Hand-over note: training octocopter

I spent the day at a drone flying school that trains and examines pilots for the class up to 25 kg. They need an electric octocopter that beginners can fly from a hand transmitter, and that holds its place by satellite over a marker cone. Together with their sister schools, we expect 200 a year.

What they told me:

- **Load:** 5 kg of ballast or practice load, carried underneath. Their loads bolt to four M5 holes on a 220 mm square.
- **Mass:** below 25 kg at take-off with that load, or it leaves the class.
- **Time:** 24 minutes of hover without load and 15 minutes with it, landing with a fifth of the charge left.
- **Reserve:** full thrust of at least 1.8 times the loaded weight, for gusts and late corrections. If one motor dies, it must still be able to land under control.
- **Size in flight:** no more than 2.7 m across the turning propellers, because the flying boxes are marked out for that. No more than 0.75 m high.
- **Transport:** packed up, it must stand in a 1.2 m square on the van floor. One person packs and unpacks it by hand, without tools.
- **Landings:** pupils come down hard and crooked. It must take three times its loaded weight on one side of the landing gear.
- **Between lessons:** batteries are changed without tools. A damaged propeller is changed at the field with a hand key, and must not need balancing there.
- **Sight:** a pupil 30 m away must see which way the nose points.
- **Surroundings:** grass and concrete, dust and full sun. They don't fly in rain.

They store it indoors and do their own small repairs, so single arms and legs should be replaceable.

## Design

**Rotors that meet both the clock and the flying box**

I budget 14.5 kg ready to fly. A cautious sum of the assemblies comes to 16.3 kg, so I size the thrust for 21.3 kg with the load, or 209 N. Each rotor then carries 26.1 N in hover.

I choose 610 mm propellers on a regular octagon 1,770 mm across. Neighbouring shafts stand 677 mm apart, which leaves 67 mm between tips, and the span is 2,380 mm. With the same gap, 711 mm propellers would need about 2,745 mm and leave the box. At 559 mm the induced power rises by 610/559, about 9%, and a 25 minute hover drops to 23.

At 4,200 rpm a rotor gives 52 N for 1.46 N m. Eight give 416 N, 1.99 times the cautious loaded weight. Loaded hover takes about 0.7 N m at 3,000 rpm. The motor is rated at 1.0 N m, with 1.5 N m at peak, and drives the propeller directly.

**Getting 2.4 m into a van**

Eight straight arms hinged at the body's edge, some 180 mm out, would be about 705 mm long. Folded square across, their rotors would still stand 728 mm from the centre, or 1.46 m across. Booms hinged further out could hang straight down, but the pod's nose lies 538 mm beyond the pin, and the arms are only 536 mm above the floor.

So four stems leave the body on the diagonals, and each forks into two booms at 414 mm. Only the last 493 mm, from pin to rotor, has to fold, and it folds in the arms' own plane. The left booms go in first, by 98.5°, beside the body. The right booms then close over them by 76°. The folded rotors stand 356 and 516 mm from the centre, and the craft fits a square of about 1.05 m.

**A hinge that becomes a rigid arm**

Each boom turns on a hardened 6 mm stainless pin in two flanged bushes. A rubber washer round each bush flange is squeezed from 1.5 to 1.2 mm, so the boom stays where it is left.

A latch on the pin alone would leave the bushes' play in the arm. Instead a ribbed sleeve runs on an M40 × 2 thread on the boom root, slides over two horns of the fork and seats on its shoulders. It needs ten turns by hand. That is slower than a latch, but there is no loose piece.

The fork is two milled 6061 halves, so that the stem socket and the hinge room lie open to the cutter. The halves butt at the flanges and in the crotch, which spaces the cheeks. Two dowels keep the pin holes in line. The root is turned from 6061 bar and then milled. The sleeve starts as a 6063 extrusion, so its grip ribs need no milling.

**Tubes sized by lift**

At full thrust a boom bends with 52 N × 413 mm = 21.5 N m at the mouth of its root. Its 30 × 28 mm section has a modulus of 639 mm³, so the stress is 34 MPa. A stem carries two rotors: 104 N × 649 mm = 67.5 N m at the outer clamp, over 1,683 mm³, gives 40 MPa.

Aluminium tubes of the same size would add about 0.6 kg, which the hover time can't spare. The tubes are bought roll-wrapped carbon, cut and drilled.

**Propellers that fold and come off whole**

At 1,600 blades of each hand a year, moulding in glass-filled nylon pays. Each blade swings on an 8 mm post of a milled 7075 hub. I estimate its pull at full speed as 830 N. Over the 58 mm² beside the eye that is 14 MPa. This leaves out the notch at the eye, fatigue, and the softening of nylon in heat and damp, which must be worked out before release.

A disc spring on each root gives enough friction to keep a blade where it is put. The cap plate is waisted, so a key reaches the four hub screws past it. A propeller is balanced on the bench and changed whole.

The milled pod is motor seat, boom saddle and heat sink for the speed controller at once. A clamp with four screws holds it, and a spring pin keeps the motor upright. The moulded cover below carries no load.

**Body**

Two 2 mm plates of 7075, laser cut, stand 50 mm apart. Two slit clamps, 57 mm apart, hold each stem between them. At full thrust they carry about 1.3 kN and 1.2 kN in opposite directions. A pin in a notch sets each stem's depth and twist.

The shells are moulded ASA, which stands sun and lets the radio aerials inside work. The satellite receiver and compass sit on a mast, 120 mm above a stem's axis and away from the battery leads.

**Legs, tray and batteries**

Four 25 mm carbon struts lean out by 15.5° to skids 520 mm apart. Even with all its mass at arm height, the craft tips sideways only beyond atan(260/536), about 26°.

Three times the weight on one skid that lands level puts 313 N on each of two struts. With no help from the rails, the part across the strut bends it with 84 N × 472 mm = 40 N m, or 91 MPa. Foam tubes soften the contact. The struts' joints with skids and rails are moulded nylon halves.

The folded 5052 tray rides on two rails and carries the batteries on top and the load's four holes below. The packs lie 148 mm under the belly, so hands reach the straps.

**Power and leads**

Two six-cell 18 Ah packs in series give 44.4 V and 800 Wh. They feed a power board through an 80 A fuse. Each arm is to have its own 30 A fuse, so that a short in one arm leaves seven rotors running; these fuses aren't in the model yet. The leads run inside stem, fork and boom, and pass the hinge pin on the side the boom folds to, where folding slackens them.

**Building and repair**

The frame is built first and lowered into the lower shell. The leg sockets are pushed up through the shell's windows. Stems follow with their forks on, then complete arms, the upper plate and shell, legs, tray and propellers. With the upper shell off, an arm's leads are unplugged and drawn out, and it comes off at one pin. A strut is held by one pinch screw at the top and by bolted tees below.

**Check against the brief**

- **Load and holes:** met, 5 kg on four holes for M5, 220 mm square. Battery leads hang under the tray, so ballast should be two bars across the craft. A bulky load needs 27 mm spacers, to clear the rails and their clips, and the leads tied aside.
- **Take-off mass:** met, 19.5 kg by budget and 21.3 kg by the cautious sum, which is 3.7 kg below the limit.
- **Hover without load:** to be tested. 80% of 800 Wh at 1.35 kW is 28 minutes. That power lifts about 15 kg; at the cautious 16.3 kg the time falls to about 25. Packs of 16 Ah would save 0.5 kg but hold only 710 Wh, which gives about 23 minutes, short of the target. Only another 0.5 kg is left for stronger legs before the time drops below 24, so the capacity must be worked out again once they are drawn.
- **Hover with load:** to be tested. At 45 A, or 2.0 kW, it is 19 minutes. That lifts about 19.5 kg; at the cautious 21.3 kg it takes 51 A, and the time falls to about 17.
- **Thrust reserve:** met by calculation for gusts and corrections, 1.99 for up to 3 s. After that the supply is held to 75 A, against 51 A in loaded hover, which leaves about 1.3.
- **One motor dead:** to be tested. The opposite rotor turns the same way, so idling it too leaves two of that hand against four, and only 4 × 52 = 208 N with yaw in balance, less than the loaded weight of 209 N. So the flight controller is set to trim all seven that are left: with the opposite rotor at 30 N, none has to give more than about 37 N. A lost pack is a miss: the two are in series, so it stops everything. They must become two twelve-cell packs in parallel, each fused and kept from feeding the other, and what one can deliver alone must be worked out for a loaded landing. The model has neither these packs nor the changes to the landing gear below, and may not be released before both are in it.
- **Span and height:** met, 2.38 m and 0.67 m.
- **Packed size:** met, about 1.05 m square. No tools are needed, but eight sleeves take 80 turns.
- **Hard landing:** missed when it comes down crooked. If the skid lands level, the struts see 91 MPa, which has still to be compared with the tube maker's bending strength, allowing for the clamping at the socket's mouth. On the tip of a skid the nearer strut sees 627 N × 372/144 = 1.6 kN, five times as much. The skid tube, the nylon tees and the lower plate round the leg screws are weak spots too. The struts' feet must move to the skids' ends, where one strut sees the whole load at most but leans further. Rails and tray must be changed to suit, and struts, skids, tees and plate must be sized for that load at the weight that results, at some cost in mass.
- **Battery change:** met, two straps and two plugs.
- **Propeller change:** met, four screws with a drop of threadlocker, and no balancing at the field.
- **Holding its place over a cone:** to be tested, with the satellite receiver and compass on their mast.
- **Nose seen at 30 m:** to be tested. The two front pods have red lamps and the other six green, and the front skid foam is red.
- **Sun and dust:** to be tested. Cooling air passes through the pods, and the dust in it can reach bearings and boards. The motors must be ordered with sealed bearings and the boards coated; the model specifies neither so far.
- **Single arms and legs replaceable:** met.

design.py (build123d, millimetres) builds the pieces and their assembly, and ends with product, the parts list, where each made piece names the folder of its shop programs. Its other words: bodies: what moves as one, the first standing still; joins: how the copies of a body hold; joints: a tree, each at 0 in the pose drawn; stops: copies that meet at the end of a range; cables: drawn only; order: each copy with the way it comes from, and how far; show: about six seconds of the product at work; carries: the load of its use; yearly: how many are made in a year; spec: the ratings, loads, sizes and flows of such a product; drives: what moves each axis; tools: tool points with their payload; balances: it walks, flies, swims or balances. Part 1 of 3:

FILE: design.py
"""Forked-arm training octocopter: eight 24 inch rotors on four stems, each of which forks into two folding booms."""

import functools
import math

from build123d import *


# Layout. The skids run along Y and the nose is at -Y.
ARM_Z = 536  # stems and booms above the floor
STEM_ANGLES = (45, 135, 225, 315)
FORK_R = 414  # centre to the point where a stem forks
FORK_ANGLE = 40  # each boom off its stem
BOOM_REACH = 527  # fork point to rotor axis; the rotors form a regular octagon of 1770
ROTOR_ANGLES = (88, 80, 35, 95, 74, 38, 66, 157)
DRAFT = 1.5
TAPPED, CLEAR = {3: 2.5, 4: 3.3}, {3: 3.4, 4: 4.5, 5: 5.5}  # drills for M3 to M5
GRIP, SOFT_GRIP = 0.04, 0.6  # by so much a plug or bush, and a rubber piece, is larger than its hole
PILOT, BOLT_HOLE = 2.3, 3.2  # for a 2.9 tapping screw in plastic, and for an M3 bolt across a tube

# Tubes: roll-wrapped carbon, bought cut to length and drilled
STEM_D, STEM_WALL, STEM_FROM, STEM_TO = 40, 1.5, 98, 408
BOOM_D, BOOM_WALL, BOOM_FROM, BOOM_TO = 30, 1, 76, 487
STRUT_D, RAIL_D, SKID_D, LEG_WALL, SKID_WALL = 25, 20, 20, 1, 1.5
MAST_D, MAST_FROM, MAST_TO = 6, 23, 117

# Shell, about the height of the stems
SHELL_WALL, SHELL_TOP, SHELL_EDGE, SHELL_FLOOR, SHELL_WING, SHELL_BELLY = 2.2, 34, 10, -46, -60, -68
SHELL_FACE = 178  # the four faces that the stems leave by
SHELL_CORNERS = ((61, 141, 3), (71.5, 180.2, 20), (146.7, 105, 12), (137.5, 40, 40))  # x, y, radius; one quarter
CROWN_R, CROWN_H = 95, 5
BELLY_HALF, BELLY_BACK, WING_REACH, WING_HALF = 58, 52, 108, 40
SEAM_H, SEAM_TONGUE, SEAM_PLAY = 2, 1, 0.25  # tongue and rebate
COLLAR_D, COLLAR_NECK, COLLAR_BORE, COLLAR_T = 56, 46, STEM_D - SOFT_GRIP, 5
DRAIN_AT, LEAD_AT, CORD_HOLE = (83, 156), ((-81, -6), (-74, 10)), (12, 10.8)  # holes with two flats for the cord grips of plus and minus
HATCH_SIZE, HATCH_Y, HATCH_T, HATCH_SCREW_X = (100, 46), -110, 2, 42
STATUS_AT, STATUS_SIZE = (-28, -17), (16, 90, 4)
AERIAL_NOTCH_Y, AERIAL_HOLE = -30, 12

# Centre frame
PLATE_T, PLATE_HALF, PLATE_CORNER = 2, 132, 169
CLAMP_AT, CLAMP_T, CLAMP_W, CLAMP_H = (105, 162), 14, 45, 50
THREAD_L, LEAD_IN = 7, 0.4  # blind M3 threads; chamfers on milled bores
CLAMP_SCREW_Y, CLAMP_PINCH_Y, CLAMP_EAR, CLAMP_EAR_H, SLIT = 16.5, 27.5, 31.5, 16, 1.5
DOWEL_D, DOWEL_L, NOTCH_W, KEY_HOLE = 3, 6, 3.3, 4
DOWEL_X = -4  # the pin stands near the clamp's inner face, so that the stem's notch is shallow and the clamp grips a closed ring
POST_AT, POST_UNDER = (70, 122), 15
BOARD_HALF, BOARD_CORNER, BOARD_T, BOARD_HOLE_R, BOARD_SPACER = 62, 78, 2, 70, 8
SOCKET_R, SOCKET_Y, SOCKET_PITCH, SOLDER_HOLE = 57, 13, 7.2, 4.5  # XT60 sockets, two toward each stem
TERMINAL_AT, TERMINAL_SIZE, AUX_AT = ((-54, -13), (-54, 5)), (10, 10, 6), (2.5, 54)  # plus and minus are screwed on; the power module's leads are soldered
TERMINAL_PINS = [(4.435 * i, 4.435 * j) for i in (-1, 0, 1) for j in (-1, 0, 1) if i or j]
FUSE_PITCH, FUSE_T, LUG_REACH, LUG_T, LUG_DROP, LOCK_WASHER_T = 30, 1, 16, 1.6, 16, 1.2
CONTROLLER_SIZE, SIGNAL_R, SIGNAL_Y, PAD_T = (48, 72, 15), 23, 5, 2
PORT_X, PORT_Y = 12, (17, -4)  # the flight controller's sockets for the modules, in its ends and its left side
PORT_PINS = (3,) * 8 + (5, 4, 4, 4, 6)  # contacts for the arms, the power module, receiver, radio, status lamp and satellite receiver
MODULE_Y, POWER_SIZE, RECEIVER_SIZE, RADIO_SIZE = 100, (54, 39, 13), (47, 25, 13), (50, 30, 12)
LEAD_SLOT_AT = (44, MODULE_Y + 2)
DIPOLE_SIZE, DIPOLE_AT = (35, 9, 0.6), ((90, 0, SHELL_WING, 90), (10, 36, SHELL_BELLY, 0))  # the receiver's two aerials, at right angles: x, y, floor, angle
LONG_DIPOLE_SIZE, LONG_DIPOLE_AT = (79, 10, 0.6), (42, -25, SHELL_BELLY, 90)  # the radio's

# Fork, about the fork point
FORK_SOCKET, FORK_RING, FORK_BEAD, FORK_BEAD_W = 46, 22.8, 24.5, 4
FORK_FLARE = ((-20, FORK_RING), (-5, 29.5), (5, 39.5))  # x and radius where the socket widens into the cheeks
FORK_HALF, FORK_FLANGE_T, FORK_FLANGE_FROM, FORK_FRONT = 31.5, 6, -36.5, 3
FORK_SCREW_X, FORK_SCREW_Y, FORK_BOLT_X, FORK_BOLT_SEAT, FORK_SEAT_W = (-34, -16), 27.5, -25, 22.4, 10
FORK_DOWEL_D, FORK_DOWEL_L, FORK_DOWEL_FIT, FORK_COVE, FORK_WAY = 4, 12, 0.02, 3, 31
STOP_FROM, STOP_TIP, STOP_SCREW_X, STOP_THREAD, STOP_PLAY = 56, 47, 52, 8.5, 0.04  # the wall in the crotch
CHEEK_Z, CHEEK_TOP, CHEEK_HALF, CHEEK_INNER, CHEEK_RIM, FORK_BOSS = 16, 23, 15, 20, 2.5, 20.5
CHEEK_WELL, CHEEK_WELL_X, CHEEK_WELL_Z, POCKET_R = (48, 26), 31.5, 18, 5.5
PIVOT_S, SLEEVE_S, HORN_L, HORN_D, HORN_HALF, HORN_LEAD_IN = 34, 60, 12, 41, 11, 0.6  # along the boom
FOLDS = {1: 98.5, -1: 76}  # a left boom folds in along a side of the body, and the right boom of the next fork closes over its pod
FOLD_WASHER = (11.5, 18, 1.5)  # rubber, stretched over the flange of a bush and squeezed to 1.2 by the cheek: a pair holds 3.6 N m, a boom's whole weight
PIN_D, PIN_PLAY, PIN_HEAD, PIN_GROOVE, CLIP_PLAY = 6, 0.02, 11, 5, 0.4

# Boom root, about the hinge pin
ROOT_D, ROOT_BACK, ROOT_END, ROOT_TAIL_D = 36, -9, 80, 34
ROOT_SLOT, ROOT_SLOT_TO, LUG_HALF, LUG_TO, FLAT_HALF = 21, 9, 14.8, 12, 15.7
ROOT_BORE, ROOT_HOLLOW, GLUE_PLAY, ROOT_PIN_X, ROOT_PIN_D, BUSH_D, BUSH_FLANGE = 22, 27, 0.1, 70, 3, 8, 12
LOCK_D, LOCK_PITCH, LOCK_TURNS, ROOT_THREAD = 40, 2, 10, (40, 60)
LOCK_UNDER, LOCK_OVER = 0.1, 0.1  # ISO 965 6g and 6H: by so much the root's thread is cut smaller, and the sleeve's larger
SLEEVE_D, SLEEVE_L, SLEEVE_RIB, SLEEVE_BORE, SLEEVE_THREAD, SLEEVE_END = 47, 61, 26.5, 41.2, (16, 32), 6
SLEEVE_NECK, SLEEVE_LEAD_IN, ORING_CORD, ORING_GROOVE = 30.5, 1.2, 2, (33.3, 2.65)

# Pod, about the rotor axis at the height of the boom
POD_R, POD_NOSE, POD_NOSE_HALF, POD_TAIL, POD_TAIL_HALF, POD_TOP, POD_WALL = 35, 45, 19, -93, 17.5, 17, 2.5
POD_EAR_X, POD_EAR_Y, POD_EAR_R, POD_EAR_T = (-86, -56), 20.5, 4, 7
POD_FACET_AT, POD_NOSE_FACET_AT = (-48, 18, 7.5), (46, 11)  # the lower edges of the 45 degree facets on tail and nose
POD_CEILING, POD_BORE_TO, POD_BORE_R, POD_PIN_X = 13, -28, 4, -71
POD_CLAMP_TO, POD_CLAMP_GAP = -49, 0.3
COVER_DEPTH, COVER_WALL, COVER_PLAY, COVER_NUB_X = 15, 2, 0.15, -6
COVER_SCREW_AT, COVER_BOSS_R = (17.25, 24), 3.2  # between two vents
VENT_FROM, VENT_PITCH, VENTS, VENT_W, VENT_H = -13, 5.5, 8, 2.6, 7
LENS_HALF, LENS_Z = 15, (-10, 4)
LED_PITCH = 6
LAMP_SIZE, LAMP_X, LAMP_T, LAMP_LEADS = (30, 13), 39, 1.6, ((9.4, 2), (12.4, 2))
ESC_Z, ESC_SCREW_Y, ESC_BACK, ESC_LEAD_Y, LAMP_PLUG_AT = 3, 24, -16, 14.5, (16.5, -7)
PHASE_X, PHASE_SLOT, PHASE_PITCH = -25, (10, 24, 3.5), 6  # the motor's plug passes the slot

# Motor, above the pod
BELL_D, BELL_FROM, BELL_TOP = 68, 2.5, 31
STATOR_D, STATOR_H, STATOR_Z, STATOR_SLOTS, POLES = 62, 15, 7.5, 24, 28
SHAFT_D, SPIGOT_D, MOTOR_PCD, HUB_PCD = 10, 24, 31, 22
BEARING_D, BEARING_W, BEARING_Z = 19, 5, (-1, 18)

BLADE_PIVOT, BLADE_ROOT_R, BLADE_ROOT_T, BLADE_EDGE, BLADE_FOLD = 22, 10, 5.8, 0.9, 90
HUB_R, HUB_BOSS_R, HUB_T, HUB_WEB, CAP_T, CAP_WAIST = 16, 9, 7.5, 4.5, 3, (21, 10)
HUB_POST_D, HUB_POST_PLAY, HUB_THREAD, BLADE_CAMBER = 8, 0.04, 10.5, 0.07
HUB_LUG_X, HUB_LUG_R, BLADE_SHOULDER = 9.7, 2, 14  # a folded blade's shoulder meets the lug
BUSH_WALL, BLADE_BUSH_L, BLADE_BUSH_FLANGE, WASHER_T = 1, 5.5, 15, 0.5
DISC_BORE, DISC_D, DISC_T, DISC_FREE, DISC_FITTED = 8.2, 16, 0.4, 0.9, 0.55  # a disc spring DIN 2093 C 16 on each root: 150 N, 0.25 N m of friction
BLADE_ROWS = (  # x from the pivot, leading edge, trailing edge, height of the leading edge, pitch angle, thickness
    (5, 8, -8, 0, 0, 4.4), (16, 10, -10, 0.4, 3, 4.4), (32, 14, -19, 1.6, 12, 4.4), (52, 17, -31, 2.5, 15, 4.4),
    (80, 17, -30, 3, 13.5, 4), (128, 15, -25, 4, 10.5, 3.4), (180, 12, -20, 5, 8.5, 2.8), (235, 8, -15, 6.2, 7, 2.1),
    (268, 3, -12, 7, 6, 1.6), (283, -3, -10, 7.2, 6, 1.2),
)

# Landing gear
SPLAY, STRUT_Y, TRACK, SKID_L, FOAM_D, FOAM_BORE = 15.5, 72, 520, 600, 40, 19
SOCKET_D, SOCKET_L, SOCKET_FLANGE, SOCKET_FLOOR, SOCKET_BORE = 30, 35, 9, 5, STRUT_D + 0.1
SOCKET_SCREWS = ((-2, 19), (-20.5, 0), (-2, -19))  # on its slanted face
SOCKET_KEY_X, SOCKET_KEY, SOCKET_KEY_PLAY = -4, (16, 8, 1.8), 0.2  # an oblong spigot there stands in a slot of the plate
SOCKET_WINDOW_X, SOCKET_WINDOW = -10.5, (37, 51, 6)  # its flange passes the shell's floor
SOCKET_LUG, SOCKET_LUG_HALF, SOCKET_LUG_H, SOCKET_PINCH_X = 23.5, 6, 11, 19.5
SOCKET_SAW_D, SOCKET_SAW_AT = 32, (27.5, -23)
TEE_WALL, TEE_GAP, TEE_EAR_R, TEE_EAR_T, TEE_BOSS, TEE_SEAT = 2.5, 0.2, 4.2, 4, 9.5, 2.3
SKID_TEE_HALF, SKID_TEE_H, SKID_TEE_EAR, SKID_TEE_BOLT = 19, 43, (19.5, 34), 27
RAIL_Z, RAIL_TEE_HALF, RAIL_TEE_L, RAIL_TEE_EAR, RAIL_FROM = 236, 22, 42, (32, 16.5), 16
CLIP_X, CLIP_W, CLIP_H, CLIP_SCREW_Y, CLIP_BOSS_R = 128, 10, 12, 14.5, 4.2
END_CAP_T = 4
TRAY_SIZE, TRAY_T, TRAY_HEM = (276, 286, 30), 1.5, 8
PACK_SIZE, PACK_GAP, MAT_T = (91, 200, 68), 1, 2
STRAP_Y, STRAP_W, STRAP_T = 48, 20, 1.2
TRAY_LEAD_AT, LEAD_HOLE = (-108, 0), 20
PAYLOAD_PITCH = 220  # four M5 bolts hold a payload or two ballast bars under the tray, clear of the packs and the rails

# Aerial
MAST_STEM, MAST_R, MAST_CLAMP_T, MAST_CLAMP_D, MAST_BOSS = 2, 221, 12, 46, 35
SEAT_D, SEAT_Z, SEAT_L, AERIAL_D, AERIAL_H = 34, 120, 14, 50, 12
MAIN_LEAD, AERIAL_LEAD, MAST_TIE_Z = 6.3, 3, 92

SKID_Z = FOAM_D / 2
PLATE_Z = CLAMP_H / 2 + PLATE_T  # outer faces of the plates, from the stems
BOARD_Z = -CLAMP_H / 2 + BOARD_SPACER
TRAY_Z = RAIL_Z + CLIP_H
PACK_Z = TRAY_Z + TRAY_T + MAT_T
STRUT_TOP = (ARM_Z - PLATE_Z - SKID_Z) / math.cos(math.radians(SPLAY))  # along the strut, from the skid's axis
STRUT_RAIL = (RAIL_Z - SKID_Z) / math.cos(math.radians(SPLAY))
STRUT_TOP_X = TRACK / 2 - STRUT_TOP * math.sin(math.radians(SPLAY))
RAIL_HALF = TRACK / 2 - STRUT_RAIL * math.sin(math.radians(SPLAY)) - RAIL_FROM
ROOT_SOCKET = BOOM_FROM - PIVOT_S
POD_TUBE_END = BOOM_TO - BOOM_REACH
FORK_BORE_TO = STEM_TO - FORK_R + FORK_COVE
BLADE_Z = HUB_T + BUSH_WALL + BLADE_ROOT_T / 2  # above the bell
HUB_TOP = BLADE_Z + BLADE_ROOT_T / 2 + WASHER_T + DISC_FITTED
TERMINAL_Z = BOARD_Z + BOARD_T + TERMINAL_SIZE[2]
INSULATOR_AT, INSULATOR_H = (TERMINAL_AT[0][0] - FUSE_PITCH, TERMINAL_AT[0][1]), TERMINAL_Z + CLAMP_H / 2
SHELL_SIDE = SHELL_CORNERS[-1][0]
LOW, HIGH = (Align.CENTER, Align.CENTER, Align.MIN), (Align.CENTER, Align.CENTER, Align.MAX)
DOWNWARD = Plane((0, 0, 0), x_dir=(1, 0, 0), z_dir=(0, 0, -1))


def turned_by(point, angle):
    """A point of the plan, turned about the origin."""
    c, s = math.cos(math.radians(angle)), math.sin(math.radians(angle))
    return (point[0] * c - point[1] * s, point[0] * s + point[1] * c)


def four(x, y):
    return [(x, y), (-x, y), (-x, -y), (x, -y)]


def outline(corners, plane=Plane.XY):
    """A face through corners (u, v) or (u, v, radius)."""
    if sum(a[0] * b[1] - a[1] * b[0] for a, b in zip(corners, [*corners[1:], corners[0]])) < 0:
        corners = corners[::-1]
    with BuildSketch(plane) as sketch:
        with BuildLine():
            Polyline(*[c[:2] for c in corners], close=True)
        make_face()
        for c in corners:
            if len(c) > 2 and c[2]:
                fillet(sketch.vertices().sort_by_distance((c[0], c[1], 0))[0], c[2])
    return sketch.sketch.face()


def whole(quarter):
    """All corners of an outline that is symmetric about X and Y, from one quarter of them."""
    half = [*quarter, *[(c[0], -c[1], *c[2:]) for c in reversed(quarter)]]
    return [*half, *[(-c[0], *c[1:]) for c in reversed(half)]]


def belt(circles, plane=Plane.XY):
    """The face within a band drawn round circles (u, v, radius), which are given anticlockwise."""
    ways = [math.degrees(math.atan2(b[1] - a[1], b[0] - a[0]) - math.acos((a[2] - b[2]) / math.dist(a[:2], b[:2]))) for a, b in zip(circles, [*circles[1:], circles[0]])]
    on = lambda c, angle: Vector(c[:2]) + Vector(turned_by((c[2], 0), angle))
    with BuildSketch(plane) as sketch:
        with BuildLine():
            for k, c in enumerate(circles):
                ThreePointArc(on(c, ways[k - 1]), on(c, ways[k - 1] + (ways[k] - ways[k - 1]) % 360 / 2), on(c, ways[k]))
                Line(on(c, ways[k]), on(circles[(k + 1) % len(circles)], ways[k]))
        make_face()
    return sketch.sketch


def post(x, y, z0, z1, r, draft=DRAFT):
    """A drafted boss or core pin of radius r at z0, which narrows toward z1."""
    return Solid.make_cone(r, r - abs(z1 - z0) * math.tan(math.radians(draft)), abs(z1 - z0), Plane((x, y, z0), x_dir=(1, 0, 0), z_dir=(0, 0, z1 - z0)))


def rod(start, way, length, d):
    return Solid.make_cylinder(d / 2, length, Plane(start, z_dir=way))


def tapped_hole(start, way, size, depth):
    """A blind thread at its major diameter, with the drilled hole and its point beyond."""
    r, core, drilled = size / 2, TAPPED[size] / 2, depth + size * 2 / 3
    section = outline([(0, 0), (r, 0), (r, depth), (core, depth), (core, drilled), (0, drilled + core * math.tan(math.radians(31)))], Plane.XZ)
    return Solid.revolve(section, 360, Axis.Z).moved(Plane(start, z_dir=way).location)


# ---------------------------------------------------------------- shell


@functools.cache
def shell_plan(inset):
    with BuildSketch() as plan:
        add(outline(whole(SHELL_CORNERS)))
        if inset:
            offset(amount=-inset)
    return plan.sketch.face()


@functools.cache
def upper_form(inset):
    """The upper shell's outside, or with the wall as inset its room."""
    top = SHELL_TOP - inset
    with BuildPart() as form:
        extrude(shell_plan(inset), amount=top, dir=(0, 0, 1), taper=DRAFT)
        fillet(form.edges().group_by(Axis.Z)[-1], SHELL_EDGE - inset)
        with BuildSketch(Plane.XZ):
            with BuildLine():
                TangentArc((0, top + CROWN_H), (CROWN_R, top), tangent=(1, 0))
                Polyline((CROWN_R, top), (0, top), (0, top + CROWN_H))
            make_face()
        revolve(axis=Axis.Z)
    return form.part


@functools.cache
def lower_form(inset):
    """The lower shell's outside, or its room: four corner housings with leaning facets, over a belly with two shallower wings."""
    floor, belly, half = SHELL_FLOOR + inset, SHELL_BELLY + inset, BELLY_HALF - inset
    with BuildPart() as wings:
        with BuildSketch(DOWNWARD.offset(-floor)):
            RectangleRounded(2 * (WING_REACH - inset), 2 * (WING_HALF - inset), 10 - inset)
        extrude(amount=SHELL_FLOOR - SHELL_WING, taper=3)
        fillet(wings.edges().group_by(Axis.Z)[0], 3 - inset)
    with BuildPart() as below:
        with Locations((0, 0, floor)):
            Box(400, 400, 40, align=HIGH)
        extrude(outline([(half, 190), (-half, 190), (-half, inset - BELLY_BACK, 10 - inset), (half, inset - BELLY_BACK, 10 - inset)], DOWNWARD.offset(-floor)), amount=30, taper=3, mode=Mode.SUBTRACT)
    with BuildPart() as facet:
        extrude(outline([(SHELL_FACE + 1 - inset, -2), (SHELL_FACE - 8 - inset, -50), (200, -50), (200, -2)], Plane.XZ), amount=75, both=True)
        add(rod((150, 0, 0), (1, 0, 0), 60, COLLAR_D - 2 * inset), mode=Mode.SUBTRACT)
    with BuildPart() as flank:
        extrude(outline([(147 - inset, -18), (137.5 - inset, -50), (160, -50), (160, -18)], Plane.XZ), amount=130, both=True)
    with BuildPart() as form:
        extrude(DOWNWARD * shell_plan(inset), amount=-belly, dir=(0, 0, -1), taper=DRAFT)
        add(below.part, mode=Mode.SUBTRACT)
        fillet(form.edges().group_by(Axis.Z)[0], 3 - inset)
        add(wings.part)
        add([facet.part.rotate(Axis.Z, a) for a in STEM_ANGLES], mode=Mode.SUBTRACT)
        add([flank.part.rotate(Axis.Z, a) for a in (0, 180)], mode=Mode.SUBTRACT)
    return form.part


def seam_openings():
    """The seam is open round the collars, and round the grommet of the aerial's lead."""
    return [rod((SHELL_FACE - 8, 0, 0), (1, 0, 0), 20, COLLAR_NECK).rotate(Axis.Z, a) for a in STEM_ANGLES] + [rod((5 - SHELL_SIDE, AERIAL_NOTCH_Y, 0), (-1, 0, 0), 10, AERIAL_HOLE)]


def upper_wells():
    """Screw wells in the top"""
    return [post(x, y, SHELL_TOP + 1, PLATE_Z + 2, 4.2) for x, y in four(*POST_AT)]


@functools.cache
def make_upper_shell():
    with BuildPart() as shell:
        add(upper_form(0))
        add(upper_form(SHELL_WALL), mode=Mode.SUBTRACT)
        extrude(shell_plan(SHELL_WALL - SEAM_TONGUE - SEAM_PLAY), amount=SEAM_H + SEAM_PLAY, dir=(0, 0, 1), mode=Mode.SUBTRACT)
        add([post(x, y, SHELL_TOP - 1, PLATE_Z, 6.3) for x, y in four(*POST_AT)])
        add(upper_wells(), mode=Mode.SUBTRACT)
        add([rod((x, y, PLATE_Z), (0, 0, 1), 3, CLEAR[3]) for x, y in four(*POST_AT)], mode=Mode.SUBTRACT)
        add(seam_openings(), mode=Mode.SUBTRACT)
    return shell.part


def flatted(d, flats):
    """A round with two flats, which face Y."""
    with BuildSketch() as shape:
        Circle(d / 2)
        Rectangle(2 * d, flats, mode=Mode.INTERSECT)
    return shape.sketch.face()


def lower_hollows():
    """What the lower shell lacks on its outside: an arch for each leg socket, and the screw wells."""
    with BuildPart() as arch:
        extrude(outline([(-19.5, -52), (19.5, -52), (18, -PLATE_Z + 5, 12), (-18, -PLATE_Z + 5, 12)], Plane.YZ.offset(STRUT_TOP_X - 16)), amount=50)
    arches = [arch.part.moved(Rot(0, 0, a) * Pos(0, y)) for a in (0, 180) for y in (-STRUT_Y, STRUT_Y)]
    return arches + [post(x, y, SHELL_FLOOR - 1, -PLATE_Z - POST_UNDER - SHELL_WALL, 3.8) for x, y in four(*POST_AT)]


@functools.cache
def make_lower_shell():
    hatch_screws = [(x, HATCH_Y) for x in (-HATCH_SCREW_X, HATCH_SCREW_X)]
    with BuildPart() as shell:
        add(lower_form(0))
        extrude(shell_plan(SHELL_WALL - SEAM_TONGUE), amount=SEAM_H, dir=(0, 0, 1))
        extrude(shell_plan(SHELL_WALL), amount=SEAM_H, dir=(0, 0, 1), mode=Mode.SUBTRACT)
        with Locations((-SHELL_SIDE, AERIAL_NOTCH_Y, 0)):
            Box(10, AERIAL_HOLE + 6, SEAM_H, align=LOW, mode=Mode.SUBTRACT)
        add(lower_form(SHELL_WALL), mode=Mode.SUBTRACT)
        add([post(x, y, SHELL_FLOOR + 1, -PLATE_Z - POST_UNDER, 5.8) for x, y in four(*POST_AT)])
        add([post(x, y, SHELL_BELLY + 1, SHELL_BELLY + 9, 3.1) for x, y in hatch_screws])
        add(lower_hollows(), mode=Mode.SUBTRACT)
        add(seam_openings(), mode=Mode.SUBTRACT)
        with BuildSketch(Plane.XY.offset(SHELL_FLOOR)):
            with Locations(*four(*POST_AT)):
                Circle(CLEAR[3] / 2)
            with Locations(*four(*DRAIN_AT)):
                Circle(2)
            with Locations(*four(STRUT_TOP_X + SOCKET_WINDOW_X, STRUT_Y)):
                RectangleRounded(*SOCKET_WINDOW)
        extrude(amount=4, mode=Mode.SUBTRACT)
        with BuildSketch(Plane.XY.offset(SHELL_BELLY)):
            with Locations((0, HATCH_Y)):
                RectangleRounded(70, 36, 5)  # the radio comes out under the hatch
            with Locations(STATUS_AT):
                Circle(4.5)  # for the status lamp's lead
            with Locations(*hatch_screws):
                Circle(1.15)
        extrude(amount=9, mode=Mode.SUBTRACT)
        with BuildSketch(Plane.XY.offset(SHELL_WING)):
            with Locations(*LEAD_AT):
                add(flatted(*CORD_HOLE))
        extrude(amount=SHELL_WALL, mode=Mode.SUBTRACT)
    return shell.part


@functools.cache
def make_hatch():
    with BuildPart() as hatch:
        with BuildSketch():
            RectangleRounded(*HATCH_SIZE, 6)
            with GridLocations(2 * HATCH_SCREW_X, 1, 2, 1):
                Circle(CLEAR[3] / 2, mode=Mode.SUBTRACT)
        extrude(amount=HATCH_T)
    return hatch.part


@functools.cache
def make_collar():
    bore, neck, rim = COLLAR_BORE / 2, COLLAR_NECK / 2, COLLAR_D / 2
    with BuildPart() as collar:
        revolve(outline([(bore, -5), (neck + 2.2, -5, 0.6), (neck + 2.2, -3), (neck, -3), (neck, 0), (rim, 0), (rim, COLLAR_T, 2.5), (bore, COLLAR_T, 0.6)], Plane.XZ), Axis.Z)
    return collar.part


# ---------------------------------------------------------------- centre frame


def octagon(half, corner, radius):
    cut = corner * math.sqrt(2) - half
    return outline(whole([(cut, half, radius), (half, cut, radius)]))


def plate_holes():
    """Screws into the clamps and the posts."""
    return [turned_by((r, y), a) for a in STEM_ANGLES for r in CLAMP_AT for y in (-CLAMP_SCREW_Y, CLAMP_SCREW_Y)] + four(*POST_AT)


def leg_screws():
    return [p for x, y in SOCKET_SCREWS for p in four(STRUT_TOP_X + x, STRUT_Y + y)]


def board_holes():
    return [turned_by((BOARD_HOLE_R, 0), a) for a in STEM_ANGLES]


@functools.cache
def make_upper_plate():
    with BuildPart() as plate:
        with BuildSketch():
            add(octagon(PLATE_HALF, PLATE_CORNER, 8))
            add(octagon(72, 82, 12), mode=Mode.SUBTRACT)
            with PolarLocations(101, 4):
                RectangleRounded(40, 96, 12, mode=Mode.SUBTRACT)
            with PolarLocations(sum(CLAMP_AT) / 2, 4, STEM_ANGLES[0]):
                Circle(13, mode=Mode.SUBTRACT)
            with Locations(*leg_screws(), *[turned_by((CLAMP_AT[0], CLAMP_PINCH_Y), a) for a in STEM_ANGLES]):
                Circle(KEY_HOLE / 2, mode=Mode.SUBTRACT)  # a key reaches the leg and clamp screws
            with Locations(*plate_holes()):
                Circle(CLEAR[3] / 2, mode=Mode.SUBTRACT)
        extrude(amount=PLATE_T)
    return plate.part


@functools.cache
def make_lower_plate():
    with BuildPart() as plate:
        with BuildSketch():
            add(octagon(PLATE_HALF, PLATE_CORNER, 8))
            RectangleRounded(60, 110, 14, mode=Mode.SUBTRACT)
            with Locations((78, 0)):
                RectangleRounded(68, 72, 14, mode=Mode.SUBTRACT)
            with Locations((-78, 16)):
                RectangleRounded(68, 40, 10, mode=Mode.SUBTRACT)  # the battery's leads rise here
            with Locations(INSULATOR_AT):
                Circle(CLEAR[5] / 2, mode=Mode.SUBTRACT)
            with Locations(*four(*LEAD_SLOT_AT)):
                SlotOverall(38, 18, rotation=90, mode=Mode.SUBTRACT)
            with Locations(*plate_holes(), *board_holes()):
                Circle(CLEAR[3] / 2, mode=Mode.SUBTRACT)
            with Locations(*leg_screws()):
                Circle(CLEAR[4] / 2, mode=Mode.SUBTRACT)
            with Locations(*four(STRUT_TOP_X + SOCKET_KEY_X, STRUT_Y)):
                SlotOverall(SOCKET_KEY[0] + SOCKET_KEY_PLAY, SOCKET_KEY[1] + SOCKET_KEY_PLAY, rotation=90, mode=Mode.SUBTRACT)
        extrude(amount=PLATE_T)
    return plate.part


def clamp_outline():
    w, h, ear = CLAMP_W / 2, CLAMP_H / 2, CLAMP_EAR_H / 2
    return outline([(-w, -h, 2), (w, -h, 2), (w, -ear, 2.2), (CLAMP_EAR, -ear, 1), (CLAMP_EAR, ear, 1), (w, ear, 2.2), (w, h, 2), (-w, h, 2)], Plane.YZ)


@functools.cache
def make_stem_clamp():
    """Bored along X; an M3 screw, at 1.3 N m, draws its ear shut."""
    h, ear = CLAMP_H / 2, CLAMP_EAR_H / 2
    with BuildPart() as clamp:
        extrude(clamp_outline(), amount=CLAMP_T / 2, both=True)
        Cylinder(STEM_D / 2, CLAMP_T, rotation=(0, 90, 0), mode=Mode.SUBTRACT)
        chamfer(clamp.edges().filter_by(GeomType.CIRCLE).filter_by(lambda e: e.radius > STEM_D / 2 - 1), LEAD_IN)
        with Locations((0, CLAMP_EAR, 0)):
            Box(CLAMP_T, CLAMP_EAR, SLIT, mode=Mode.SUBTRACT)
        add([tapped_hole((0, y, s * h), (0, 0, -s), 3, THREAD_L) for s in (1, -1) for y in (-CLAMP_SCREW_Y, CLAMP_SCREW_Y)], mode=Mode.SUBTRACT)
        add([rod((0, CLAMP_PINCH_Y, 0), (0, 0, 1), ear, CLEAR[3]), rod((0, CLAMP_PINCH_Y, 0), (0, 0, -1), ear, 3), rod((DOWEL_X, 0, 0), (0, 0, 1), h, DOWEL_D)], mode=Mode.SUBTRACT)
    return clamp.part


@functools.cache
def make_power_board():
    with BuildPart() as board:
        with BuildSketch():
            add(octagon(BOARD_HALF, BOARD_CORNER, 0))
            with Locations(*board_holes()):
                Circle(1.6, mode=Mode.SUBTRACT)
            with Locations(*[turned_by((SOCKET_R, y + s * SOCKET_PITCH / 2), a) for a in STEM_ANGLES for y in (-SOCKET_Y, SOCKET_Y) for s in (1, -1)]):
                Circle(SOLDER_HOLE / 2, mode=Mode.SUBTRACT)
            with Locations(*TERMINAL_AT):
                Circle(5.3 / 2, mode=Mode.SUBTRACT)
                with Locations(*TERMINAL_PINS):
                    Circle(1.85 / 2, mode=Mode.SUBTRACT)
        extrude(amount=BOARD_T)
    return board.part


# ---------------------------------------------------------------- stems, forks and booms


def tube(d, wall, start, end):
    with BuildSketch(Plane.YZ.offset(start)) as ring:
        Circle(d / 2)
        Circle(d / 2 - wall, mode=Mode.SUBTRACT)
    return Solid.extrude(ring.sketch.face(), (end - start, 0, 0))


@functools.cache
def make_stem():
    with BuildPart() as stem:
        add(tube(STEM_D, STEM_WALL, STEM_FROM, STEM_TO))
        with BuildSketch():
            SlotCenterToCenter(2 * (CLAMP_AT[0] + DOWEL_X), NOTCH_W)  # notch for the pin in the inner clamp
        extrude(amount=STEM_D, mode=Mode.SUBTRACT)
        with Locations((FORK_R + FORK_BOLT_X, 0, 0)):
            Cylinder(BOLT_HOLE / 2, 2 * STEM_D, mode=Mode.SUBTRACT)
    return stem.part


def both_sides(half):
    """All corners of an outline that is symmetric about X, from those on its left."""
    return [*half, *[(c[0], -c[1], *c[2:]) for c in reversed(half)]]


def on_boom(along, across):
    """A point beside the left boom, in the fork's plan."""
    return turned_by((along, across), FORK_ANGLE)


def cheek_corners(inset):
    """The left edge of the cheek: from its waist, round the pin, to the shoulders that the sleeve bears on."""
    half, side, end, a = FORK_HALF - inset, CHEEK_HALF - inset, SLEEVE_S - inset, math.radians(FORK_ANGLE)
    front = on_boom(SLEEVE_S, -CHEEK_INNER)[0] - inset
    return [(*on_boom((half - side * math.cos(a)) / math.sin(a), side), POCKET_R + inset), on_boom(end, side), (front, (end - front * math.cos(a)) / math.sin(a))]


@functools.cache
def fork_sketches():
    """Its plan without the horns, a horn along X, the wall in the crotch, and the two pockets in the cheek."""
    tip, barrel = SLEEVE_S + HORN_L, ROOT_D / 2 + STOP_PLAY
    plan = outline(both_sides([(-FORK_SOCKET, FORK_BEAD + 0.5), (FORK_FLANGE_FROM, FORK_HALF, 3), *cheek_corners(0)]))
    horn = outline(both_sides([(SLEEVE_S - 2, HORN_HALF), (tip, HORN_HALF, 4)]))
    wall = outline([(STOP_TIP, 0, 4), *both_sides([on_boom(STOP_FROM, -barrel), on_boom(SLEEVE_S, -barrel), on_boom(SLEEVE_S, -CHEEK_INNER)])])
    waist, *shoulder = cheek_corners(CHEEK_RIM)
    pocket = outline(both_sides([(FORK_FLARE[-1][0], FORK_HALF - CHEEK_RIM, POCKET_R), waist, *[(*c, POCKET_R) for c in shoulder]]))
    with BuildSketch() as well:
        with Locations((CHEEK_WELL_X, 0)):
            RectangleRounded(*CHEEK_WELL, POCKET_R)
    return plan, horn, wall, pocket, well.sketch.face()


def fork_profile():
    """Radius along the socket: the bead at its mouth, its ring and its flare."""
    return [(-FORK_SOCKET, FORK_BEAD), (FORK_BEAD_W - FORK_SOCKET, FORK_BEAD), (2 * FORK_BEAD_W - FORK_SOCKET, FORK_RING), *FORK_FLARE]


def horn_profile():
    return [(SLEEVE_S - 2, HORN_D / 2), (SLEEVE_S + HORN_L - 3, HORN_D / 2), (SLEEVE_S + HORN_L + 1, HORN_D / 2 - 1)]


def fork_front(hand):
    """The socket's front, from left to right. Its slanted ends stop the folded booms; hand is -1 for the half that lies turned over."""
    corners = []
    for side in (1, -1):
        angle = FORK_ANGLE + FOLDS[side * hand]
        start, along = Vector(on_boom(PIVOT_S, 0)) + Vector(turned_by((0, ROOT_D / 2 + STOP_PLAY), angle)), Vector(turned_by((1, 0), angle))
        ends = [start + along * (FORK_HALF + 10 - start.Y) / along.Y, start + along * (FORK_FRONT - start.X) / along.X]
        corners += [(p.X, side * p.Y) for p in ends[::side]]
    return corners


def hinge_pins():
    return both_sides([on_boom(PIVOT_S, 0)])


def fork_screws():
    return both_sides([(x, FORK_SCREW_Y) for x in FORK_SCREW_X])


def fork_dowels():
    return both_sides([(sum(FORK_SCREW_X) / 2, FORK_SCREW_Y)])


@functools.cache
def fork_body(hand):
    """Half a fork above its seam. The halves butt at the flanges and in the crotch, which spaces the cheeks; the stem is glued between them."""
    plan, horn_plan, wall, pocket, well = fork_sketches()
    bore, tip, front, far = (STEM_D + GLUE_PLAY) / 2, SLEEVE_S + HORN_L, fork_front(hand), 80
    with BuildPart() as horn:
        revolve(outline([(horn_profile()[0][0], 0), *horn_profile(), (horn_profile()[-1][0], 0)]), Axis.X)
        extrude(Pos(0, 0, CHEEK_Z) * horn_plan, amount=CHEEK_TOP - CHEEK_Z, dir=(0, 0, 1), mode=Mode.INTERSECT)
        extrude(outline([(tip - HORN_LEAD_IN, CHEEK_Z), (tip, CHEEK_Z), (tip, CHEEK_Z + HORN_LEAD_IN)], Plane.XZ), amount=HORN_HALF, both=True, mode=Mode.SUBTRACT)
    with BuildPart() as fork:
        revolve(outline([(-FORK_SOCKET, 0), *fork_profile(), (FORK_FLARE[-1][0], far), (far, far), (far, 0)]), Axis.X)
        extrude(plan, amount=far, dir=(0, 0, 1), mode=Mode.INTERSECT)
        with Locations((FORK_FLARE[0][0], 0, CHEEK_TOP)):
            Box(2 * far, 2 * far, far, align=(Align.MIN, Align.CENTER, Align.MIN), mode=Mode.SUBTRACT)
        extrude(plan, amount=FORK_FLANGE_T, dir=(0, 0, 1))
        extrude(outline([(front[0][0], far), *front, (front[-1][0], -far), (far, -far), (far, far)]), amount=CHEEK_Z, dir=(0, 0, 1), mode=Mode.SUBTRACT)
        extrude(wall, amount=CHEEK_Z, dir=(0, 0, 1))
        add([horn.part.rotate(Axis.Z, s * FORK_ANGLE) for s in (1, -1)])
        for shape, floor in ((pocket, FORK_BOSS), (well, CHEEK_WELL_Z)):
            extrude(Pos(0, 0, floor) * shape, amount=CHEEK_TOP, dir=(0, 0, 1), mode=Mode.SUBTRACT)
        with Locations((FORK_BOLT_X, 0, FORK_BOLT_SEAT)):
            Box(FORK_SEAT_W, FORK_HALF, 5, align=LOW, mode=Mode.SUBTRACT)
        revolve(outline([(-far, 0), (-far, bore), (FORK_BORE_TO, bore, FORK_COVE), (FORK_BORE_TO, FORK_WAY / 2), (FORK_FRONT, FORK_WAY / 2), (FORK_FRONT, 0)]), Axis.X, mode=Mode.SUBTRACT)
        add([rod((x, y, 0), (0, 0, 1), far, PIN_D) for x, y in hinge_pins()] + [rod((FORK_BOLT_X, 0, 0), (0, 0, 1), far, BOLT_HOLE)], mode=Mode.SUBTRACT)
    return fork.part


@functools.cache
def make_fork_half():
    """The upper half; five M3 screws, at 1.3 N m, pass through it."""
    with BuildPart() as fork:
        add(fork_body(1))
        add([rod((x, y, 0), (0, 0, 1), CHEEK_TOP, CLEAR[3]) for x, y in [*fork_screws(), (STOP_SCREW_X, 0)]], mode=Mode.SUBTRACT)
        add([rod((x, y, 0), (0, 0, 1), FORK_FLANGE_T, FORK_DOWEL_D + FORK_DOWEL_FIT) for x, y in fork_dowels()], mode=Mode.SUBTRACT)
    return fork.part


@functools.cache
def make_tapped_fork_half():
    """The lower half, seam down; two dowels are pressed into it and keep the holes for the hinge pins in line."""
    with BuildPart() as fork:
        add(fork_body(-1))
        add([rod((x, y, 0), (0, 0, 1), FORK_FLANGE_T, 3) for x, y in fork_screws()] + [tapped_hole((STOP_SCREW_X, 0, 0), (0, 0, 1), 3, STOP_THREAD)], mode=Mode.SUBTRACT)
        add([rod((x, y, 0), (0, 0, 1), FORK_FLANGE_T, FORK_DOWEL_D - FORK_DOWEL_FIT) for x, y in fork_dowels()], mode=Mode.SUBTRACT)
    return fork.part


def root_outside():
    """Radius along the root, from its lugs to its tail."""
    (a, b), barrel, crest, tail = ROOT_THREAD, ROOT_D / 2, (LOCK_D - LOCK_UNDER) / 2, ROOT_TAIL_D / 2
    return [(ROOT_BACK, barrel - 2), (ROOT_BACK + 2, barrel), (a, barrel), (a + 2, crest), (b - 1.5, crest), (b + 1.5, tail), (ROOT_END - 0.5, tail), (ROOT_END, tail - 0.5)]


def root_inside():
    """Radius of its bores, from the tail: the boom's socket, a hollow, and the way for the leads."""
    socket = (BOOM_D + GLUE_PLAY) / 2
    return [(ROOT_END, socket + 0.5), (ROOT_END - 0.5, socket), (ROOT_SOCKET, socket), (ROOT_SOCKET, ROOT_HOLLOW / 2), (LUG_TO + 5, ROOT_HOLLOW / 2), (LUG_TO + 2.5, ROOT_BORE / 2), (ROOT_BACK, ROOT_BORE / 2)]


@functools.cache
def make_boom_root():
    with BuildPart() as root:
        revolve(outline(root_outside() + root_inside()), Axis.X)
        with BuildSketch(Plane.XZ):
            for s in (1, -1):
                add(outline([(ROOT_BACK, s * LUG_HALF), (LUG_TO, s * LUG_HALF), (LUG_TO, s * FLAT_HALF), (ROOT_THREAD[0], s * FLAT_HALF), (ROOT_THREAD[0], s * LOCK_D), (ROOT_BACK, s * LOCK_D)]))
            Rectangle(2 * ROOT_SLOT_TO, ROOT_SLOT)
        extrude(amount=LOCK_D, both=True, mode=Mode.SUBTRACT)
        Cylinder(BUSH_D / 2, LOCK_D, mode=Mode.SUBTRACT)  # H7 for flanged bushes 6 x 8
        with Locations((ROOT_PIN_X, 0, 0)):
            Cylinder(ROOT_PIN_D / 2, LOCK_D, mode=Mode.SUBTRACT)
    return root.part


@functools.cache
def sleeve_section():
    with BuildSketch() as section:
        Circle(SLEEVE_D / 2)
        with PolarLocations(SLEEVE_RIB - 5, 4, 45):
            Circle(5)
        fillet(section.vertices().filter_by(lambda v: abs(v.Y) > 1 and abs(math.hypot(v.X, v.Y) - SLEEVE_D / 2) < 0.01), 3)
    return section.sketch.face()


def sleeve_ends():
    """The tapers at its mouth and at its tail, each from the end face up over the ribs."""
    return [(SLEEVE_D / 2 + 0.5, 0), (SLEEVE_RIB + 0.5, 3)], [(SLEEVE_RIB - 4.5, SLEEVE_L), (SLEEVE_RIB + 0.5, SLEEVE_L - 5)]


@functools.cache
def make_lock_sleeve():
    """Its mouth, at z = 0, slides over the fork's horns; its greased M40 x 2 thread runs on the root, and 5 N m draws it onto the shoulders."""
    (a, b), bore, neck, end = SLEEVE_THREAD, SLEEVE_BORE / 2, SLEEVE_NECK / 2, SLEEVE_L - SLEEVE_END
    groove, wide = ORING_GROOVE[0] / 2, ORING_GROOVE[1]
    seat = SLEEVE_L - (SLEEVE_END + wide) / 2
    mouth, tail = sleeve_ends()
    with BuildPart() as sleeve:
        extrude(sleeve_section(), amount=SLEEVE_L, dir=(0, 0, 1))
        revolve(outline([
            (bore + SLEEVE_LEAD_IN, 0), *mouth, *reversed(tail),
            (neck + 0.4, SLEEVE_L), (neck, SLEEVE_L - 0.4), (neck, seat + wide), (groove, seat + wide), (groove, seat), (neck, seat), (neck, end),
            (bore, end), (bore, b), (LOCK_D / 2, b), (LOCK_D / 2, a + 0.6), (bore, a), (bore, SLEEVE_LEAD_IN),
        ], Plane.XZ), Axis.Z, mode=Mode.INTERSECT)
    return sleeve.part


def pin_outside():
    """From its tip: the groove for the E-clip, the ground shank, a relief for the wheel, and the head."""
    r, groove = (PIN_D - PIN_PLAY) / 2, -FORK_BOSS - CLIP_PLAY
    end, relief = groove - 2.3, [(r, FORK_BOSS - 0.8), (r - 0.2, FORK_BOSS - 0.8), (r - 0.2, FORK_BOSS)]
    return [(r - 0.5, end), (r, end + 0.5), (r, groove - 0.8), (PIN_GROOVE / 2, groove - 0.8), (PIN_GROOVE / 2, groove), (r, groove), *relief, (PIN_HEAD / 2, FORK_BOSS), (PIN_HEAD / 2, FORK_BOSS + 1.5), (PIN_HEAD / 2 - 0.5, FORK_BOSS + 2)]


@functools.cache
def make_hinge_pin():
    side = pin_outside()
    with BuildPart() as pin:
        revolve(outline([(0, side[0][1]), *side, (0, side[-1][1])], Plane.XZ), Axis.Z)
    return pin.part


@functools.cache
def make_boom():
    with BuildPart() as boom:
        add(tube(BOOM_D, BOOM_WALL, BOOM_FROM, BOOM_TO))
        add([rod((x, 0, -BOOM_D), (0, 0, 1), 2 * BOOM_D, ROOT_PIN_D) for x in (PIVOT_S + ROOT_PIN_X, BOOM_REACH + POD_PIN_X)], mode=Mode.SUBTRACT)
    return boom.part


# ---------------------------------------------------------------- pod


def pod_plan(inset, plane=Plane.XY):
    """The round of the pod, drawn out to its nose."""
    r = 6
    return belt([(0, 0, POD_R - inset), (POD_NOSE - r, 2 - POD_NOSE_HALF, r - inset), (POD_NOSE - r, POD_NOSE_HALF - 2, r - inset)], plane)


def pod_ears():
    return [(x, s * POD_EAR_Y) for x in POD_EAR_X for s in (1, -1)]


def motor_screws():
    return [turned_by((MOTOR_PCD / 2, 0), a) for a in (45, 135, 225, 315)]


def corners_of(sketch, test):
    """The vertices where a sketch's outline has a kink, among those that pass the test."""
    found = []
    for v in sketch.vertices():
        ways = [e.tangent_at(0 if (e.position_at(0) - Vector(v)).length < 1e-4 else 1) for e in sketch.edges() if min((e.position_at(t) - Vector(v)).length for t in (0, 1)) < 1e-4]
        if len(ways) == 2 and abs(ways[0].dot(ways[1])) < 0.99 and test(v):
            found.append(v)
    return found


def air_slots():
    """For the phase leads and the cooling air"""
    with BuildSketch() as slots:
        with GridLocations(-2 * PHASE_X, 1, 2, 1):
            RectangleRounded(*PHASE_SLOT)
    return slots.sketch


def cover_screws():
    return both_sides([COVER_SCREW_AT])


def with_ears(plan):
    with BuildSketch() as ears:
        add(plan)
        with Locations(*[(x, 0) for x in POD_EAR_X]):
            SlotCenterToCenter(2 * POD_EAR_Y, 2 * POD_EAR_R, rotation=90)
        fillet(corners_of(ears.sketch_local, lambda v: POD_TAIL + 1 < v.X < POD_CLAMP_TO - 1), 2.6)
    return ears.sketch


def tail_facets(end):
    """What the 45 degree facets take off the tail, as far as x = end."""
    _, side, z = POD_FACET_AT
    return [Solid.extrude(outline([(y, z), (y + 10, z + 10), (y - 10, z + 10)], Plane.YZ.offset(end)), (POD_TAIL, 0, 0)) for y in (side, -side)]


@functools.cache
def pod_sketches():
    """Its outline above the ears and at the ears, the step for the controller, and its pocket."""
    with BuildSketch() as plan:
        add(pod_plan(0))
        Rectangle(-POD_TAIL, 2 * POD_TAIL_HALF, align=(Align.MAX, Align.CENTER))
        fillet(corners_of(plan.sketch_local, lambda v: v.X > POD_TAIL + 1), 10)
    with BuildSketch() as step:
        add(pod_plan(POD_WALL))
        for x, y in cover_screws():
            with Locations((x, 1.25 * y)):
                SlotCenterToCenter(abs(y) / 2, 7, rotation=90, mode=Mode.SUBTRACT)  # bosses for the cover
        offset(amount=-3.2)
        offset(amount=3.2)
    with BuildSketch() as pocket:
        add(step.sketch)
        with Locations((0, POD_R), (0, -POD_R)):
            RectangleRounded(16, 2 * (POD_R - ESC_SCREW_Y + 5), 3, mode=Mode.SUBTRACT)  # pedestals for the controller
        offset(amount=-3.1)
        offset(amount=3.1)
    return plan.sketch, with_ears(plan.sketch), step.sketch, pocket.sketch


@functools.cache
def make_pod():
    """The upper half: the motor's seat, the saddle for the boom, and the controller's heat sink."""
    plan, ears, step, pocket = pod_sketches()
    with BuildPart() as pod:
        extrude(plan, amount=POD_TOP, dir=(0, 0, 1))
        extrude(ears, amount=POD_EAR_T, dir=(0, 0, 1))
        x, side, z = POD_FACET_AT
        add(tail_facets(x), mode=Mode.SUBTRACT)
        add([Solid.make_cone(10, 0, 10, Plane((x, y, z + 10), x_dir=(-1, 0, 0), z_dir=(0, 0, -1))) for y in (side, -side)], mode=Mode.SUBTRACT)
        x, z = POD_NOSE_FACET_AT
        extrude(outline([(x, z), (x, z + 10), (x - 10, z + 10)], Plane.XZ), amount=POD_R, both=True, mode=Mode.SUBTRACT)
        extrude(step, amount=ESC_Z, dir=(0, 0, 1), mode=Mode.SUBTRACT)
        extrude(pocket, amount=POD_CEILING, dir=(0, 0, 1), mode=Mode.SUBTRACT)
        revolve(outline([(POD_TAIL, 0), (POD_TAIL, BOOM_D / 2), (POD_BORE_TO, BOOM_D / 2, POD_BORE_R), (POD_BORE_TO, 0)]), Axis.X, mode=Mode.SUBTRACT)
        with Locations((POD_NOSE, 0, 0)):
            Box(8, 2 * LENS_HALF, LENS_Z[1], align=LOW, mode=Mode.SUBTRACT)
        with BuildSketch():
            Circle(SPIGOT_D / 2)
            add(air_slots())
            with Locations(*motor_screws()):
                Circle(CLEAR[3] / 2)
            with Locations(*pod_ears()):
                Circle(1.5)
            with Locations((POD_PIN_X, 0)):
                Circle(ROOT_PIN_D / 2)
        extrude(amount=POD_TOP, mode=Mode.SUBTRACT)
        add([tapped_hole(point, (0, 0, 1), 3, THREAD_L) for point in [(0, ESC_SCREW_Y, ESC_Z), (0, -ESC_SCREW_Y, ESC_Z), *[(x, y, 0) for x, y in cover_screws()]]], mode=Mode.SUBTRACT)
    return pod.part


@functools.cache
def pod_clamp_sketches():
    """Its outline above the ears and at the ears."""
    plan = outline(both_sides([(POD_TAIL, POD_TAIL_HALF), (POD_CLAMP_TO, POD_TAIL_HALF)]))
    return plan, with_ears(plan)


@functools.cache
def make_pod_clamp():
    """Seam down. Four M3 screws, at 0.6 N m, draw the boom into the pod's saddle; a spring pin through all three keeps the motor upright."""
    plan, ears = pod_clamp_sketches()
    with BuildPart() as clamp:
        extrude(Pos(0, 0, POD_CLAMP_GAP) * plan, amount=POD_TOP - POD_CLAMP_GAP, dir=(0, 0, 1))
        extrude(Pos(0, 0, POD_CLAMP_GAP) * ears, amount=POD_EAR_T - POD_CLAMP_GAP, dir=(0, 0, 1))
        add(tail_facets(POD_CLAMP_TO), mode=Mode.SUBTRACT)
        add(rod((POD_TAIL, 0, 0), (1, 0, 0), -POD_TAIL, BOOM_D), mode=Mode.SUBTRACT)
        with BuildSketch():
            with Locations(*pod_ears()):
                Circle(CLEAR[3] / 2)
            with Locations((POD_PIN_X, 0)):
                Circle(ROOT_PIN_D / 2)
        extrude(amount=POD_TOP, mode=Mode.SUBTRACT)
    return clamp.part

@functools.cache
def cover_form(inset):
    with BuildPart() as form:
        extrude(pod_plan(inset, DOWNWARD), amount=COVER_DEPTH - inset, dir=(0, 0, -1), taper=DRAFT)
        fillet(form.edges().group_by(Axis.Z)[0], 3 - inset)
        add(post(COVER_NUB_X, 0, -COVER_DEPTH + 3, -COVER_DEPTH - 4 + inset, 4.4 - inset, 8))  # drain
    return form.part


def cover_saddle():
    """The outside of the cover's tail, round the boom's end."""
    back = POD_CLAMP_TO + 2 * COVER_PLAY
    corners = [(back, 0), (back, BOOM_D / 2 + 0.6), (back + 1, POD_TOP), (POD_TUBE_END, POD_TOP), (-34, COVER_DEPTH - 0.4), (-25, COVER_DEPTH - 0.4), (-25, 0)]
    return Solid.revolve(outline(corners), 360, Axis.X)


@functools.cache
def make_pod_cover():
    """It shuts the pod from below, and carries neither load nor leads."""
    bore, floor = BOOM_D / 2 + COVER_PLAY, COVER_WALL - COVER_DEPTH
    with BuildPart() as cover:
        add(cover_saddle())
        add(cover_form(0))
        Box(200, 200, 60, align=LOW, mode=Mode.SUBTRACT)
        add(cover_form(COVER_WALL), mode=Mode.SUBTRACT)
        revolve(outline([(POD_TAIL, 0), (POD_TAIL, bore), (POD_TUBE_END + COVER_PLAY, bore), (POD_TUBE_END + 1, bore - 2.5), (-24, bore - 2.5), (-24, 0)]), Axis.X, mode=Mode.SUBTRACT)
        with BuildSketch(Plane.XY.offset(floor)):  # two ribs back the lamp
            with Locations(*[(LAMP_X - LAMP_T - 0.1, y) for y in (-5, 5)]):
                Rectangle(6, 1.5, align=(Align.MAX, Align.CENTER))
        extrude(amount=COVER_DEPTH - COVER_WALL - 2, taper=1)
        with BuildSketch(Plane.XZ):
            with Locations(*[(VENT_FROM + k * VENT_PITCH, 0) for k in range(VENTS)]):
                Trapezoid(VENT_W + 0.4, VENT_H, 90 - DRAFT, rotation=180, align=(Align.CENTER, Align.MIN))
        vents = extrude(amount=POD_R + 1, both=True, mode=Mode.PRIVATE)
        add(vents.cut(Solid.make_box(100, 30, 30, Plane((-50, -15, -20)))), mode=Mode.SUBTRACT)
        extrude(outline([(-LENS_HALF - 0.3, 0), (-LENS_HALF, LENS_Z[0]), (LENS_HALF, LENS_Z[0]), (LENS_HALF + 0.3, 0)], Plane.YZ.offset(POD_NOSE - 4)), amount=6, mode=Mode.SUBTRACT)
        for x, y in cover_screws():  # a boss, tied to the bar between two vents
            add(post(x, y, floor - 0.5, 0, COVER_BOSS_R, 0.6))
            extrude(outline([(x + u, y + math.copysign(v, y)) for u, v in ((-0.8, 0), (0.8, 0), (0.8, 5.3), (-0.8, 5.3))], Plane.XY.offset(floor)), amount=-floor - 3, dir=(0, 0, 1), taper=0.6)
            add(post(x, y, 0, -COVER_DEPTH, CLEAR[3] / 2 + 0.1, 0.5), mode=Mode.SUBTRACT)
        add(rod((COVER_NUB_X, 0, -COVER_DEPTH), (0, 0, -1), 5, 2), mode=Mode.SUBTRACT)
    return cover.part


LENS_FLANGE = POD_NOSE - POD_WALL - LAMP_X


@functools.cache
def make_lens():
    """A shallow cup, open at z = 0, where the lamp board closes it."""
    w, h = 2 * LENS_HALF - 0.3, LENS_Z[1] - LENS_Z[0] - 0.3
    with BuildPart() as lens:
        with BuildSketch():
            RectangleRounded(w + 2.3, h + 1.8, 1)
        extrude(amount=LENS_FLANGE, taper=1)
        with BuildSketch(Plane.XY.offset(LENS_FLANGE)):
            RectangleRounded(w, h, 1.5)
        extrude(amount=POD_WALL + 0.5, taper=1)
        fillet(lens.edges().group_by(Axis.Z)[-1], 0.8)
        with BuildSketch():
            RectangleRounded(w - 2.7, h - 3, 1)
        extrude(amount=LENS_FLANGE + 1, taper=1, mode=Mode.SUBTRACT)
    return lens.part


@functools.cache
def make_lamp_board():
    with BuildPart() as board:
        Box(*LAMP_SIZE, LAMP_T, align=LOW)
    return board.part


ESC_UNDER = -4.6  # the underside of its board
MR60, MR60_LOW, MR60_HIGH = (20.5, 8.1), 12, 10  # the three-pole plug of the phase leads
PHASE_PORT = Plane((0, 0, ESC_UNDER - MR60[1] / 2), x_dir=(0, 0, 1), z_dir=(1, 0, 0)).location
LAMP_PORT = Plane((*LAMP_PLUG_AT, ESC_UNDER - 3), x_dir=(0, 0, 1), z_dir=(0, 1, 0)).location


@functools.cache
def make_speed_controller():
    """Heat plate at z = 0, transistors and board; under it capacitors, potted lead entries, and sockets for motor and lamp"""
    with BuildPart() as esc:
        with BuildSketch():
            RectangleRounded(16, 2 * ESC_SCREW_Y + 10, 3)
            RectangleRounded(30, 36, 2)
        extrude(amount=-1.5)
        with Locations((0, 0, -1.5)):
            with GridLocations(7, 11, 4, 3):
                Box(5, 6, 1.5, align=HIGH)
            with GridLocations(1, 2 * ESC_SCREW_Y, 1, 2):
                Cylinder(3, 1.5, align=HIGH)
        extrude(outline(both_sides([(ESC_BACK, 21), (-8, 29), (8, 29), (12, 19), (21, 19)]), Plane.XY.offset(ESC_UNDER)), amount=1.6)
        add([rod((-6, y, ESC_UNDER - 4.8), (1, 0, 0), 17, 10) for y in (-16, 16)])
        with Locations(*[(ESC_BACK + 4, y, ESC_UNDER) for y in (-ESC_LEAD_Y, ESC_LEAD_Y)]):
            Box(8, 7, 9, align=HIGH)
        add(plug_half(*MR60, MR60_HIGH, False).moved(PHASE_PORT))
        with Locations((LAMP_PLUG_AT[0], LAMP_PLUG_AT[1] + SIGNAL_IN - 3, ESC_UNDER)):
            Box(7, 6, 6, align=HIGH)
        add(signal_socket(2).moved(LAMP_PORT), mode=Mode.SUBTRACT)
        add([rod((0, s * ESC_SCREW_Y, 0), (0, 0, -1), 6, 3.2) for s in (1, -1)], mode=Mode.SUBTRACT)
    return esc.part


# ---------------------------------------------------------------- motor: one bought unit, z = 0 on the pod


@functools.cache
def make_motor_base():
    seat, top = BEARING_D / 2, BEARING_Z[1] + BEARING_W
    with BuildPart() as base:
        revolve(outline([
            (seat, -2.5), (SPIGOT_D / 2 - 0.5, -2.5), (SPIGOT_D / 2 - 0.03, -2), (SPIGOT_D / 2 - 0.03, 0), (BELL_D / 2 - 0.5, 0), (BELL_D / 2 - 0.5, BELL_FROM - 0.7), (18.5, BELL_FROM - 0.7),
            (18.5, STATOR_Z), (SPIGOT_D / 2, STATOR_Z), (SPIGOT_D / 2, top), (seat, top), (seat, BEARING_Z[1]), (seat - 1.2, BEARING_Z[1]), (seat - 1.2, BEARING_Z[0] + BEARING_W), (seat, BEARING_Z[0] + BEARING_W),
        ], Plane.XZ), Axis.Z)
        extrude(air_slots(), amount=BELL_FROM, dir=(0, 0, 1), mode=Mode.SUBTRACT)
        add([rod((*turned_by((PHASE_X, 0), a), 0), (0, 0, 1), BELL_FROM, PHASE_SLOT[0]) for a in (55, 90, 125, 235, 270, 305)], mode=Mode.SUBTRACT)
        add([rod((x, y, 0), (0, 0, 1), STATOR_Z, 3) for x, y in motor_screws()], mode=Mode.SUBTRACT)
    return base.part


COIL_END = 3  # how far the coils stand out of the stack


@functools.cache
def make_motor_stator():
    with BuildPart() as stator:
        with BuildSketch(Plane.XY.offset(STATOR_Z)):
            Circle(STATOR_D / 2)
            Circle(SPIGOT_D / 2, mode=Mode.SUBTRACT)
            with PolarLocations(STATOR_D / 2 - 5, STATOR_SLOTS, 180 / STATOR_SLOTS):
                Rectangle(13, 1.2, mode=Mode.SUBTRACT)
        extrude(amount=STATOR_H)
        with BuildSketch(Plane.XY.offset(STATOR_Z - COIL_END)):
            with PolarLocations(25, STATOR_SLOTS):
                Trapezoid(6, 9, 83, rotation=90)
        extrude(amount=STATOR_H + 2 * COIL_END)
    return stator.part


RING_BORE = STATOR_D / 2 + 1.8
HUB_UNDER = BEARING_Z[1] + BEARING_W


def hub_screws():
    return [turned_by((HUB_PCD / 2, 0), a) for a in (50, 130, 230, 310)]
